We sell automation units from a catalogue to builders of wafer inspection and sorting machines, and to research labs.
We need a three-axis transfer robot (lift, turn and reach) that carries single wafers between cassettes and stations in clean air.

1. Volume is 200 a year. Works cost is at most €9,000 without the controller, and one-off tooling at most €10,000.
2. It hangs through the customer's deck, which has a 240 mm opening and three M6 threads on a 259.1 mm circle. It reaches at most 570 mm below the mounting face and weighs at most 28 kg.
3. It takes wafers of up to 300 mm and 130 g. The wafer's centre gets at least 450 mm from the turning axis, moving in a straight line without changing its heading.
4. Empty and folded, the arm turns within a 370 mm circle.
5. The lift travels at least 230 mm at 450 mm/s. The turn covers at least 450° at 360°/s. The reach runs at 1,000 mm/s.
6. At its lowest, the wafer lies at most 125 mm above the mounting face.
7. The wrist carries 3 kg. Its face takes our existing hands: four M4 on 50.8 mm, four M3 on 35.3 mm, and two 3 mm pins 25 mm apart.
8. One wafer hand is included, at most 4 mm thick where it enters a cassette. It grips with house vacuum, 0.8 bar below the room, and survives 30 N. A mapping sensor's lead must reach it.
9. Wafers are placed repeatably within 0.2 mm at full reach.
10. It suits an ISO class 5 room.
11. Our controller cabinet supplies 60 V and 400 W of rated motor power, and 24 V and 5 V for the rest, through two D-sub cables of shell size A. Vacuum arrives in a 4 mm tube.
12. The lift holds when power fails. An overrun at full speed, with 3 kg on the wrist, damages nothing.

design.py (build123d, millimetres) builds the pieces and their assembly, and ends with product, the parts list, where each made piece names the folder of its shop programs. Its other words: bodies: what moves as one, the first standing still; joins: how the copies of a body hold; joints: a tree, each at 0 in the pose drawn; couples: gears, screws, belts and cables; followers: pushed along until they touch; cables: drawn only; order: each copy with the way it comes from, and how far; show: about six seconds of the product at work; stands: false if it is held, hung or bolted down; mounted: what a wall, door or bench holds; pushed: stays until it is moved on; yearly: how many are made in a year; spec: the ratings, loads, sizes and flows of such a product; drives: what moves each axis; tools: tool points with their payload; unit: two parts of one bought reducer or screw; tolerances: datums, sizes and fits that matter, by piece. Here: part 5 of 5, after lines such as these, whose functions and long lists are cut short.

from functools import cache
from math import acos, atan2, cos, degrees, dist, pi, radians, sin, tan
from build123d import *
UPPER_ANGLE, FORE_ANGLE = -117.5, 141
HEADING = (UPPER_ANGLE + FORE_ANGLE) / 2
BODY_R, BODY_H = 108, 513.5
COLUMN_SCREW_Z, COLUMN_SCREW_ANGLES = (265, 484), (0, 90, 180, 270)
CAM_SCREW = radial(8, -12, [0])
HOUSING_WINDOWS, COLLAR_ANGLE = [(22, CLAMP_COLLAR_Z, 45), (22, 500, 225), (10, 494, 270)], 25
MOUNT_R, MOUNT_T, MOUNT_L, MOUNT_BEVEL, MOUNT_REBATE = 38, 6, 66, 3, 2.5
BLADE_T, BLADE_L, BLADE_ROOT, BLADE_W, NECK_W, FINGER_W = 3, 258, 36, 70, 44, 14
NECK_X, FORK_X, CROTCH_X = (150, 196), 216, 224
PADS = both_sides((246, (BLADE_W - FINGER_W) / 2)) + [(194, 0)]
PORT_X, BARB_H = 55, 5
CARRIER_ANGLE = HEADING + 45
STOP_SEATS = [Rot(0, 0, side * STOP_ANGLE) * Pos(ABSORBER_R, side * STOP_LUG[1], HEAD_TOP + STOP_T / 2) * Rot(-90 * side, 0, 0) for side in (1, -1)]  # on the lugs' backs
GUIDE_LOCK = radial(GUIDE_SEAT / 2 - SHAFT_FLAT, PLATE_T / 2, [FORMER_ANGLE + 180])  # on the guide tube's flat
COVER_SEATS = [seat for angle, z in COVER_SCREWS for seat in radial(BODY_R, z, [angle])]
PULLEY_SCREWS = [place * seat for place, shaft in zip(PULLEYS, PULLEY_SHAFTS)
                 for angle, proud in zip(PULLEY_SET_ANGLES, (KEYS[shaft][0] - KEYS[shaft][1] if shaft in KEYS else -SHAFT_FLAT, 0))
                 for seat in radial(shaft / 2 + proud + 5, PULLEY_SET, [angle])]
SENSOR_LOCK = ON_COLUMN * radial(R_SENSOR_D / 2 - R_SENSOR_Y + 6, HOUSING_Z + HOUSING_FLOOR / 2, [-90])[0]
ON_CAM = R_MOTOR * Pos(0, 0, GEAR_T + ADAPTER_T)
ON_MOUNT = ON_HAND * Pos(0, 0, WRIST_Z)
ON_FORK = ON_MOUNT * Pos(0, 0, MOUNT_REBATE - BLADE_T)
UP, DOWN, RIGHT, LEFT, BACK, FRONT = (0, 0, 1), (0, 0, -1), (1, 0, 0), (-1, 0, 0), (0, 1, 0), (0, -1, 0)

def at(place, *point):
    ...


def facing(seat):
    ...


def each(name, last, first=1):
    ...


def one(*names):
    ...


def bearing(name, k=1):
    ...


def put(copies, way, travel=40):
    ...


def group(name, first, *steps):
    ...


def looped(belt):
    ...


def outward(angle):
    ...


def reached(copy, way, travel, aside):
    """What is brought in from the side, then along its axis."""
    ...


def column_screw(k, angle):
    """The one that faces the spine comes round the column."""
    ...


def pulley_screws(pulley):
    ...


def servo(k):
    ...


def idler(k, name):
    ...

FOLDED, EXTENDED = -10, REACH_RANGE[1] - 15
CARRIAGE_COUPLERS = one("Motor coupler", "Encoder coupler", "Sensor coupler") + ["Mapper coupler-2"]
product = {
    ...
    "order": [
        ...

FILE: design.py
        *[group(f"clamp {k}", f"Cable clamp-{k}", put(f"Clamp pad-{k}", way)) for k, way in ((1, RIGHT), (2, RIGHT), (3, LEFT))],
        put("@clamp 1", LEFT), put("@clamp 2", LEFT), put(each("Cable clamp screw", 2), LEFT),
        group("carriage plate", "Carriage plate-1", put("Z flag pin-1", RIGHT)),
        put("@carriage plate", LEFT), put(each("Block screw", 16), LEFT),

        group("theta hub", "Theta hub-1", put("Drag pin-1", DOWN)),
        group("theta drive", "Carriage head-1",
              put(one("Theta reducer housing", "Theta reducer output", "Theta wave generator"), DOWN), put(each("Theta reducer screw", 6), DOWN),
              *[put(f"{name}-{k + 1}", facing(seat), 60) for k, seat in enumerate(STOP_SEATS) for name in ("Shock absorber", "Absorber nut")],
              put("Stop ring-1", UP), put("@theta hub", UP), put(each("Theta hub screw", 8), UP, 70),
              put("Home sensor-1", BACK), put("Sensor nut-1", BACK),
              put("Reducer pulley-1", DOWN), *pulley_screws(3)),
        put("@theta drive", LEFT, 150), put(each("Shelf screw", 2), UP), put(each("Ear screw", 2), LEFT),
        group("theta motor pulley", "Theta motor pulley-1", put("Pulley flange-3", UP), put("Pulley flange-4", DOWN)),
        group("theta motor", "Theta motor plate-1", put(servo(1), DOWN), put(each("Theta motor screw", 2), DOWN, 110), put(each("Theta motor nut", 2), UP),
              put("@theta motor pulley", UP), *pulley_screws(2),
              put("@clamp 3", RIGHT), put("Cable clamp screw-3", RIGHT), put("Cable guide-1", UP), put(each("Cable guide screw", 2), UP),
              put("Coupler bracket-1", DOWN), put(each("Coupler bracket screw", 2), DOWN, 60), put(CARRIAGE_COUPLERS + ["Tube union-2"], FRONT), put("Union nut-2", BACK),
              put(each("Theta post", 3), UP), looped("Theta belt-1")),
        put("@theta motor", DOWN, 160), put(each("Theta post screw", 3), DOWN, 85),

        group("z motor pulley", "Z motor pulley-1", put("Pulley flange-1", DOWN), put("Pulley flange-2", UP)),
        group("screw", "Thrust housing-1", put(bearing("Thrust bearing", 1), UP), put(bearing("Thrust bearing", 2), UP), put("Thrust cap-1", UP),
              put(one("Ball screw", "Ball nut"), UP, 70), put("Thrust collar-1", DOWN), put("Thrust nut-1", DOWN)),
        group("z drive", "Z motor plate-1", put("@screw", UP), *[reached(f"Thrust housing screw-{k + 1}", UP, 35, outward(90 * k)) for k in range(4)],
              put(one("Z motor stator", "Z motor rotor", "Z brake", "Z encoder"), UP), put(each("Z motor screw", 4), UP, 130), put(each("Z motor nut", 4), DOWN),
              put("Ball screw key-1", facing(PULLEY_SCREWS[2])), put("Screw pulley-1", DOWN), *pulley_screws(1),
              put("Z motor key-1", facing(PULLEY_SCREWS[0])), put("@z motor pulley", DOWN), *pulley_screws(0),
              looped("Z belt-1"), put(each("End washer", 2), DOWN), put(each("End screw", 2), DOWN)),  # the brake holds both shafts while these are tightened
        group("fan", "Fan bracket-1", put("Fan-1", FRONT), put("Fan filter-1", BACK), put("Fan duct-1", BACK), put(each("Fan screw", 4), BACK), put(each("Fan nut", 4), FRONT)),
        group("base", "Base plate-1", put(one("Vacuum valve", "Vacuum sensor"), UP), put(each("Valve screw", 4), UP), put("@fan", UP), put(each("Bracket screw", 2), UP),
              put(each("Z post", 4), UP), put("@z drive", UP), put(each("Z post screw", 4), UP, 50)),
        put("@base", DOWN, 470), put(each("Base screw", 4), DOWN), put("Hatch lid-1", DOWN), put(each("Hatch screw", 2), DOWN),
        *[reached(f"Ball nut screw-{k + 1}", DOWN, 70, FRONT) for k in range(4)],
        put(bearing("Floating bearing"), UP), put("E-clip-1", LEFT, 15),

        put("Head plate-1", UP), put(each("Head plate screw", 4), UP), put("Buffer-2", DOWN), put("Frame dowel-5", UP), put("Column seal-1", UP),
        put("Top flange-1", UP), put(each("Flange screw", 4), DOWN),

        group("wrist pulley", "Wrist pulley-1", put(bearing("Arm bearing", 3), DOWN), put("Wrist spacer-1", UP), put(bearing("Arm bearing", 4), UP)),
        group("wrist", "Wrist stub-1", put("@wrist pulley", UP), put("Arm locknut-2", UP), put("Wrist liner-1", UP)),
        group("elbow hub", "Elbow hub-1", put(bearing("Arm bearing", 1), DOWN), put("Elbow spacer-1", UP), put(bearing("Arm bearing", 2), UP)),
        group("elbow", "Elbow post-1", put("@elbow hub", UP, 60), put("Arm locknut-1", UP), put("Post pulley-1", UP), put("Post set screw-1", outward(UPPER_ANGLE)),
              put("Elbow liner-1", UP, 60)),
        group("forearm", "Forearm-1", looped("Forearm belt-1"), put("@wrist", UP), put(each("Foot screw", 8, 5), DOWN),
              put("Line guard-1", DOWN), put(each("Guard screw", 2), DOWN), put("@elbow", DOWN), put(each("Elbow screw", 5), DOWN),
              *idler(2, "Idler"), put("Forearm lid-1", DOWN), put(each("Forearm lid screw", 4), DOWN)),
        group("shoulder", "Column cap-1", put(bearing("Shoulder bearing", 1), DOWN), put("Shoulder spacer-1", UP), put(bearing("Shoulder bearing", 2), UP)),
        group("gear housing", "Gear housing-1", put("@shoulder", UP), put(each("Column cap screw", 6), UP), put("Shoulder pulley-1", UP), put(each("Shoulder pulley screw", 4), UP)),
        group("r gear", one("R reducer housing", "R flexspline"), put("Coupling-1", UP), put(each("Coupling screw", 6), UP), put("Clamp collar-1", UP)),
        group("r motor", "Motor adapter-1", put(servo(2), DOWN), put(each("R motor screw", 2), DOWN, 110),
              put("R wave generator-1", UP), put("Generator set screw-1", facing(ON_CAM * CAM_SCREW[0]))),
        group("former", "Coil former-1", put("Insert-3", UP), put("Guide tube-1", DOWN)),
        group("coil clamp", "Coil clamp-1", put("Clamp pad-4", outward(CARRIER_ANGLE + 180))),
        group("coil", "Coil carrier-1", put(each("Insert", 2), outward(CARRIER_ANGLE)), put(one("Mapper coupler", "Tube union"), UP), reached("Union nut-1", DOWN, 8, outward(CARRIER_ANGLE)),
              put("@former", DOWN), put("Pivot screw-1", UP), put("@coil clamp", outward(CARRIER_ANGLE)), put(each("Coil clamp screw", 2), outward(CARRIER_ANGLE))),
        group("arm", "Upper arm-1", put("Shoulder stop pin-1", DOWN), looped("Upper arm belt-1"), put("@forearm", UP), put(each("Foot screw", 4), DOWN),
              put("Shoulder shaft-1", DOWN), put(each("Shaft screw", 4), DOWN), put("Line bridge-1", DOWN), put(each("Bridge screw", 2), DOWN),
              put("@gear housing", DOWN, 100), put("Shoulder locknut-1", DOWN, 90), *idler(1, "Upper idler"),
              reached("Grommet-1", outward(UPPER_ANGLE + 180), 7, DOWN),
              put("Upper arm lid-1", DOWN, 110), put(each("Upper lid screw", 4), DOWN),
              put("@r gear", DOWN, 60), put("@r motor", DOWN), put(each("R reducer screw", 4), DOWN),
              put("R flag pin-1", outward(UPPER_ANGLE)), put("Collar screw-1", outward(HEADING + COLLAR_ANGLE), 60),
              put("R home sensor-1", DOWN), put("Sensor set screw-1", facing(SENSOR_LOCK)),
              put(each("Standoff", 2), DOWN, 130), reached("@coil", DOWN, 12, outward(CARRIER_ANGLE - 90)), put(each("Carrier screw", 2), DOWN),
              put("Column-1", DOWN, 410), *[put(f"Column screw-{k + 5}", outward(HEADING + a)) for k, a in enumerate(COLUMN_SCREW_ANGLES)]),
        put("@arm", UP, 390), *[column_screw(k + 1, a) for k, a in enumerate(COLUMN_SCREW_ANGLES)], put("Guide set screw-1", facing(GUIDE_LOCK[0]), 110),

        put("Wrist flange-1", UP), put(each("Wrist screw", 4), UP), put(each("Wrist dowel", 2), UP), put("Hand earth lug-1", UP), put("Hand earth screw-1", UP),
        group("fork", "Blade mount-1", put("Barb elbow-1", UP), put("O-ring-1", DOWN), put("Wafer fork-1", DOWN), put("Channel foil-1", DOWN), put(each("Fork screw", 4), DOWN),
              put(each("Suction ring", 3), UP)),
        put("@fork", UP), put(each("Mount screw", 4), UP), put("Wrist grommet-1", UP), put("Mapper plug-1", UP),
        put("Cover-1", DOWN, BODY_H), *[put(each("Cover screw", 10)[k::2], facing(COVER_SEATS[k])) for k in (0, 1)],
        put(each("Cable plug", 2), RIGHT), put(each("Plug thumbscrew", 4), RIGHT, 60), put(each("Controller plug", 2), UP),
    ],
    "show": [
        {"move": {"theta": -70, "z": 30, "shoulder": FOLDED}, "seconds": 0.8},
        {"move": {"shoulder": EXTENDED}, "seconds": 0.9},
        {"move": {"z": 42}, "seconds": 0.3},
        {"move": {"shoulder": FOLDED}, "seconds": 0.9},
        {"move": {"theta": 110, "z": 235}, "seconds": 1.2},
        {"move": {"shoulder": EXTENDED}, "seconds": 0.9},
        {"move": {"z": 223}, "seconds": 0.3},
        {"move": {"shoulder": 0}, "seconds": 0.8},
        {"move": {"theta": 0, "z": 0}, "seconds": 1},
    ],
    "stands": False,
    "mounted": ["Top flange-1"],
    "spec": {"grams": 25000, "volts": 60, "watts": 400, "mates": [["Top flange-1", "PCD 259.1"], ["Wrist flange-1", "PCD 50.8"]],
             # The wrist's whole payload is the fork's strength load (47 MPa, 6 mm at the tips). Its work is one wafer, 1.3 N at most, under which its tips sink 0.27 mm
             "loads": [{"on": "Wafer fork-1", "newtons": 30, "way": DOWN, "at": at(ON_FORK, FORK_X, 0, BLADE_T)}],
             # The pressure is 0.8 bar under the room's
             "flows": [{"of": "air", "bar": 0.8, "in": at(ON_FORK, *cup, BLADE_T - 0.3), "out": at(ON_MOUNT, PORT_X - 9, 0, MOUNT_T + BARB_H), "bore": 1} for cup in PADS]},
}
